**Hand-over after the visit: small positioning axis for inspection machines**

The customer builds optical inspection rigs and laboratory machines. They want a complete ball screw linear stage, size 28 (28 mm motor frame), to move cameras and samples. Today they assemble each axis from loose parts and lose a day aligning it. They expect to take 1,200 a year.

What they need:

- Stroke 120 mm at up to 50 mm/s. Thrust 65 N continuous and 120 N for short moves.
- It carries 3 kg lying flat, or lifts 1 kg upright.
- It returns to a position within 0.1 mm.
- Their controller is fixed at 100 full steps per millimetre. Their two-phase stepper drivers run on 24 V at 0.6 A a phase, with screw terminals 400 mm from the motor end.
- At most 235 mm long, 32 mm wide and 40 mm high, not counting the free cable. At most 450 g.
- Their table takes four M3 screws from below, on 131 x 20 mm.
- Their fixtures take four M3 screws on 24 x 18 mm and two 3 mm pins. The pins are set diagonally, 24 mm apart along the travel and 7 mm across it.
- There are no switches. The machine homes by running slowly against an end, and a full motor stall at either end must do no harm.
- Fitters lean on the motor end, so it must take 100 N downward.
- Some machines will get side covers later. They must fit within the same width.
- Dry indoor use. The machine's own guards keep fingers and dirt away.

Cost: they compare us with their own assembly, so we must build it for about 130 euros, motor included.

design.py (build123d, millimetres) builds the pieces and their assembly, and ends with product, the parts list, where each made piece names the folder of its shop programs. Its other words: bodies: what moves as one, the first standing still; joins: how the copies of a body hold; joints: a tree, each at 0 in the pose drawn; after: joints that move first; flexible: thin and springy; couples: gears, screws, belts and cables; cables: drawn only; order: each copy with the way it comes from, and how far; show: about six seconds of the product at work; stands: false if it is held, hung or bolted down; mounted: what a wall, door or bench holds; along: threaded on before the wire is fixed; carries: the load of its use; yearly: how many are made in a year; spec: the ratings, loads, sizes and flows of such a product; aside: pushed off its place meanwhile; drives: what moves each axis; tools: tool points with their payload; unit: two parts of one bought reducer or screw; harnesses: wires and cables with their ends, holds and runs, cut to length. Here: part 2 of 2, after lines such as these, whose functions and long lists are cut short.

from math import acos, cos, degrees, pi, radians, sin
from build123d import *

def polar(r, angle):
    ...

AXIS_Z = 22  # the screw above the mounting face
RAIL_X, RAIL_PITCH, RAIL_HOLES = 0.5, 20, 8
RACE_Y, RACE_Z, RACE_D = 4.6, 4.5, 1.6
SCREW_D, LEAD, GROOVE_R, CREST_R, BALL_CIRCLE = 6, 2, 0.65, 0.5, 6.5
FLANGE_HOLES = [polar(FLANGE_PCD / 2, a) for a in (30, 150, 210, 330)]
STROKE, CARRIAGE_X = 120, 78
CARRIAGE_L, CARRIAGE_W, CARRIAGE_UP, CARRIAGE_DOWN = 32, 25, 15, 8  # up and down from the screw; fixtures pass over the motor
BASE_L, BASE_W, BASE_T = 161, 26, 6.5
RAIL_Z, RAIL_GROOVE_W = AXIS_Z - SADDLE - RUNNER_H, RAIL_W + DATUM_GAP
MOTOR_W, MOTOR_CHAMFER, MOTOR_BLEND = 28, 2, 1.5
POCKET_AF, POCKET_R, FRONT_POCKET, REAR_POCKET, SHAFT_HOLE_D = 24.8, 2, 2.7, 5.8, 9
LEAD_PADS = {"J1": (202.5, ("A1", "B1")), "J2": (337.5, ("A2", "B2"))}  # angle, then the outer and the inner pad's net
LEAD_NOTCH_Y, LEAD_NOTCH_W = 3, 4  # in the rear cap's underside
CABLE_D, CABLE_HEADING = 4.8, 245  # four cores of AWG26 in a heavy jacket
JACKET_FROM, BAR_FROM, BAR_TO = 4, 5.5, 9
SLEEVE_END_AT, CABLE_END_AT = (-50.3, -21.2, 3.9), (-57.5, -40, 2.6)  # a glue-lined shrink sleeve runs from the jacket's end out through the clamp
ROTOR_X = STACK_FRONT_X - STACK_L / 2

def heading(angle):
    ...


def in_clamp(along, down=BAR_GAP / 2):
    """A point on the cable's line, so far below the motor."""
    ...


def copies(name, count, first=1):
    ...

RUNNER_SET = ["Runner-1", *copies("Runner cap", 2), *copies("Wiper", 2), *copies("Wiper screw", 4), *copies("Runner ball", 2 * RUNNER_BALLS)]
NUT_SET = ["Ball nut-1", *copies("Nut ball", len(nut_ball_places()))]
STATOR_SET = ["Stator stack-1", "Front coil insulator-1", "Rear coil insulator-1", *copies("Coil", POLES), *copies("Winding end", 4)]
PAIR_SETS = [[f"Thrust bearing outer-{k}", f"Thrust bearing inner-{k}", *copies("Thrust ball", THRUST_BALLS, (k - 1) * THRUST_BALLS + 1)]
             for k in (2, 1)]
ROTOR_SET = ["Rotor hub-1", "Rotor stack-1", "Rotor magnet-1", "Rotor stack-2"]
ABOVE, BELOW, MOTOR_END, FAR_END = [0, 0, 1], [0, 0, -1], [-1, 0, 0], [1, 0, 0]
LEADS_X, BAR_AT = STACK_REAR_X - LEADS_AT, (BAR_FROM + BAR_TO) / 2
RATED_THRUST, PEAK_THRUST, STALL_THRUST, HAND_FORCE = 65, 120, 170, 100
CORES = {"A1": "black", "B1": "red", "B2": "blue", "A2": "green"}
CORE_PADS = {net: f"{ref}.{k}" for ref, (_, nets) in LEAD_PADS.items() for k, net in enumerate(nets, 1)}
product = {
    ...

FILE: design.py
    "bodies": {
        "frame": ["Base-1"],
        "carriage": ["Carriage-1", *RUNNER_SET, *NUT_SET, *copies("Carriage screw", 4), *copies("Nut screw", 4)],
        # The end bearing's inner ring turns with the journal, but is free to slide along it
        "spindle": ["Ball screw-1", "Thrust collar-1", *copies("Thrust bearing inner", 2), *ROTOR_SET, "Motor bearing inner-1", "Lock nut-1",
                    "End bearing inner-1"],
    },
    # The lock nut, at 0.6 N m, clamps collar, inner rings and hub to the screw's shoulder with about 750 N, four times the stall thrust.
    # It and every screw also get medium threadlocker
    "joins": [
        ["Rotor hub-1", "Ball screw-1", "glue"],
        *[[name, "Base-1", "press"] for name in copies("Plate dowel", 4)],
        ["Rear coil insulator-1", "Terminal board-1", "stake"],
        ["End bearing outer-1", "End plate-1", "glue"],
        *[[name, "Terminal board-1", "solder"] for name in copies("Winding end", 4)],
    ],
    # The range is the controller's. About 2 beyond it the carriage meets the motor plate, and the nut's screws the end plate.
    "joints": [
        {"name": "travel", "type": "slide", "on": "frame", "moves": "carriage", "at": [CARRIAGE_X, 0, RAIL_Z + RACE_Z], "axis": [1, 0, 0],
         "range": [-STROKE / 2, STROKE / 2]},
        {"name": "rotor", "type": "hinge", "on": "frame", "moves": "spindle", "at": [ROTOR_X, 0, AXIS_Z], "axis": [1, 0, 0]},
    ],
    "couples": [{"follows": "rotor", "drive": "travel", "ratio": -360 / LEAD, "between": ["Ball screw-1", "Ball nut-1"], "unit": True}],
    # Upright it lifts 1 kg, and can run back when the power is off.
    "drives": [{"joint": "travel", "by": ["Stator stack-1", "Rotor stack-1"], "rated": RATED_THRUST, "peak": PEAK_THRUST, "speed": 50, "brake": False}],
    "tools": [{"on": "Carriage-1", "at": [CARRIAGE_X, 0, AXIS_Z + CARRIAGE_UP], "payload_kg": 3}],
    "carries": [{"on": ["Carriage-1"], "newtons": 30}],
    # Supply: the host's fused 24 V feeds an external bipolar chopper driver, set to 0.6 A a phase; its stop button cuts that 24 V.
    # Motor: bridge A (A1, A2) and bridge B (B1, B2) reach the windings by the one cable and the terminal board.
    # The stage has no brake, encoder, sensor or fan, and no cable moves. The windings' 4 W leave through caps, plate and base.
    # The cable is 500 long and ends in ferrules for the driver's terminals; only its first 50 are laid
    "harnesses": [{
        "name": "Motor cable", "after": "@stator",
        "ends": {**{ref: {"board": "Terminal board-1", "ref": ref, "out": [0, *polar(way, 90 - LEAD_PADS[ref][0])]}
                    for ref, way in (("J1", 1), ("J2", -1))},
                 "jacket": {"by": "strip", "at": in_clamp(JACKET_FROM), "along": heading(CABLE_HEADING)},
                 "driver": {"by": "open", "at": CABLE_END_AT, "out": heading(78)}},
        "holds": {"fork": {"at": [LEADS_X, LEAD_NOTCH_Y, AXIS_Z - (MOTOR_W + POCKET_AF) / 4], "along": BELOW},
                  "clamp": {"by": "Cable clamp-1", "at": in_clamp(BAR_AT), "along": heading(CABLE_HEADING), "after": "Cable clamp-1"},
                  "sleeve end": {"at": SLEEVE_END_AT, "along": [*polar(1, 238), -0.12]}},
        "runs": [["J1", 12.3, "fork"], ["J2", 17, "fork"],
                 {"via": ["fork", 4.9, "jacket"], "cover": "sleeve"},
                 {"via": ["jacket", BAR_AT - JACKET_FROM, "clamp"], "cover": "shrink", "dressed": True},
                 {"via": ["clamp", 20.5, "sleeve end"], "cover": "shrink"},
                 ["sleeve end", 20.3, "driver"]],
        "wires": [[net, CORE_PADS[net], f"jacket.{k}", f"AWG26 {colour}", 0.6] for k, (net, colour) in enumerate(CORES.items(), 1)],
        "cables": [{"kind": "4x0.14 PVC cable", "d": CABLE_D, "from": "jacket", "to": "driver",
                    "cores": [[net, str(k), str(k), colour, 0.6] for k, (net, colour) in enumerate(CORES.items(), 1)]}],
    }],
    "order": [
        {"put": ["Base-1"]},
        {"put": copies("Plate dowel", 2), "from": MOTOR_END, "travel": 10},
        {"put": copies("Plate dowel", 2, first=3), "from": FAR_END, "travel": 10},
        {"put": ["Rail-1"], "from": ABOVE, "travel": 15},
        {"put": copies("Rail screw", RAIL_HOLES), "from": ABOVE, "travel": 15},
        {"put": RUNNER_SET, "from": FAR_END, "travel": 105},
        {"put": ["Motor plate-1"], "from": MOTOR_END, "travel": 10},
        {"put": copies("Plate screw", 2), "from": MOTOR_END, "travel": 20},
        {"group": "stator", "steps": [
            {"put": STATOR_SET},
            {"put": ["Terminal board-1"], "from": MOTOR_END, "travel": 10}]},
        {"group": "drive", "steps": [
            {"put": ["Ball screw-1", *NUT_SET]},
            {"put": ["Carriage-1"], "from": MOTOR_END, "travel": 140},
            {"put": ["Thrust collar-1"], "from": MOTOR_END, "travel": 40},
            {"group": "front end", "steps": [
                {"put": ["Front cap-1"]},
                *[{"put": bearing, "from": FAR_END, "travel": 15} for bearing in PAIR_SETS],
                {"put": ["Bearing retainer-1"], "from": FAR_END, "travel": 10},
                {"put": copies("Retainer screw", 3), "from": FAR_END, "travel": 10}]},
            {"put": ["@front end"], "from": MOTOR_END, "travel": 40},
            {"put": ROTOR_SET, "from": MOTOR_END, "travel": 30},
            {"put": ["Motor bearing outer-1", "Motor bearing inner-1"], "from": MOTOR_END, "travel": 15},
            {"put": ["Lock nut-1"], "from": MOTOR_END, "travel": 10},
            {"put": ["@stator"], "from": MOTOR_END, "travel": 30},
            {"put": ["Wave washer-1"], "from": MOTOR_END, "travel": 10},
            {"put": ["Rear cap-1"], "from": MOTOR_END, "travel": 15},
            {"put": copies("Tie screw", 4), "from": MOTOR_END, "travel": 30},
            {"put": ["Cable clamp-1"], "from": BELOW, "travel": 10},
            {"put": copies("Clamp screw", 2), "from": BELOW, "travel": 15}]},
        # The drive is held by its motor and by the carriage, which only sits on the nut as yet.
        {"put": ["@drive"], "path": [[-3, 0, 0], [0, 0, 40]], "aside": {name: [-3, 0, 0] for name in RUNNER_SET}},
        {"put": copies("Motor screw", 4), "from": FAR_END, "travel": 15},
        {"put": copies("Carriage screw", 4), "from": ABOVE, "travel": 25},
        {"put": copies("Nut screw", 4), "from": FAR_END, "travel": 80},
        {"group": "end support", "steps": [
            {"put": ["End plate-1"]},
            {"put": ["End bearing outer-1", "End bearing inner-1"], "from": MOTOR_END, "travel": 10}]},
        {"put": ["@end support"], "from": FAR_END, "travel": 15},
        # Then screw and rail are greased, and the carriage is parked at the far end while the end bearing's compound cures.
        {"put": copies("Plate screw", 2, first=3), "from": FAR_END, "travel": 15},
    ],
    "show": [
        {"move": {"travel": -STROKE / 2}, "seconds": 2},
        {"move": {"travel": STROKE / 2}, "seconds": 2.6, "steady": True},
        {"move": {"travel": STROKE / 4}, "seconds": 1},
        {"move": {"travel": 0}, "seconds": 1},
    ],
    # It is bolted into a host machine, which guards the open screw and the gaps between carriage and plates.
    "stands": False,
    "mounted": ["Base-1"],
    "spec": {"size": [212, 28, 37], "grams": 390, "volts": 24, "mates": [["Carriage-1", "M3"], ["Base-1", "M3"]],
             "loads": [*[{"on": "Carriage-1", "newtons": STALL_THRUST, "way": way} for way in (MOTOR_END, FAR_END)],
                       {"on": "End plate-1", "newtons": STALL_THRUST, "way": FAR_END, "at": [BASE_L, 0, AXIS_Z + FLANGE_HOLES[0][1]]},
                       {"on": "Rear cap-1", "newtons": HAND_FORCE, "way": [0, 0, -1]}]},
}
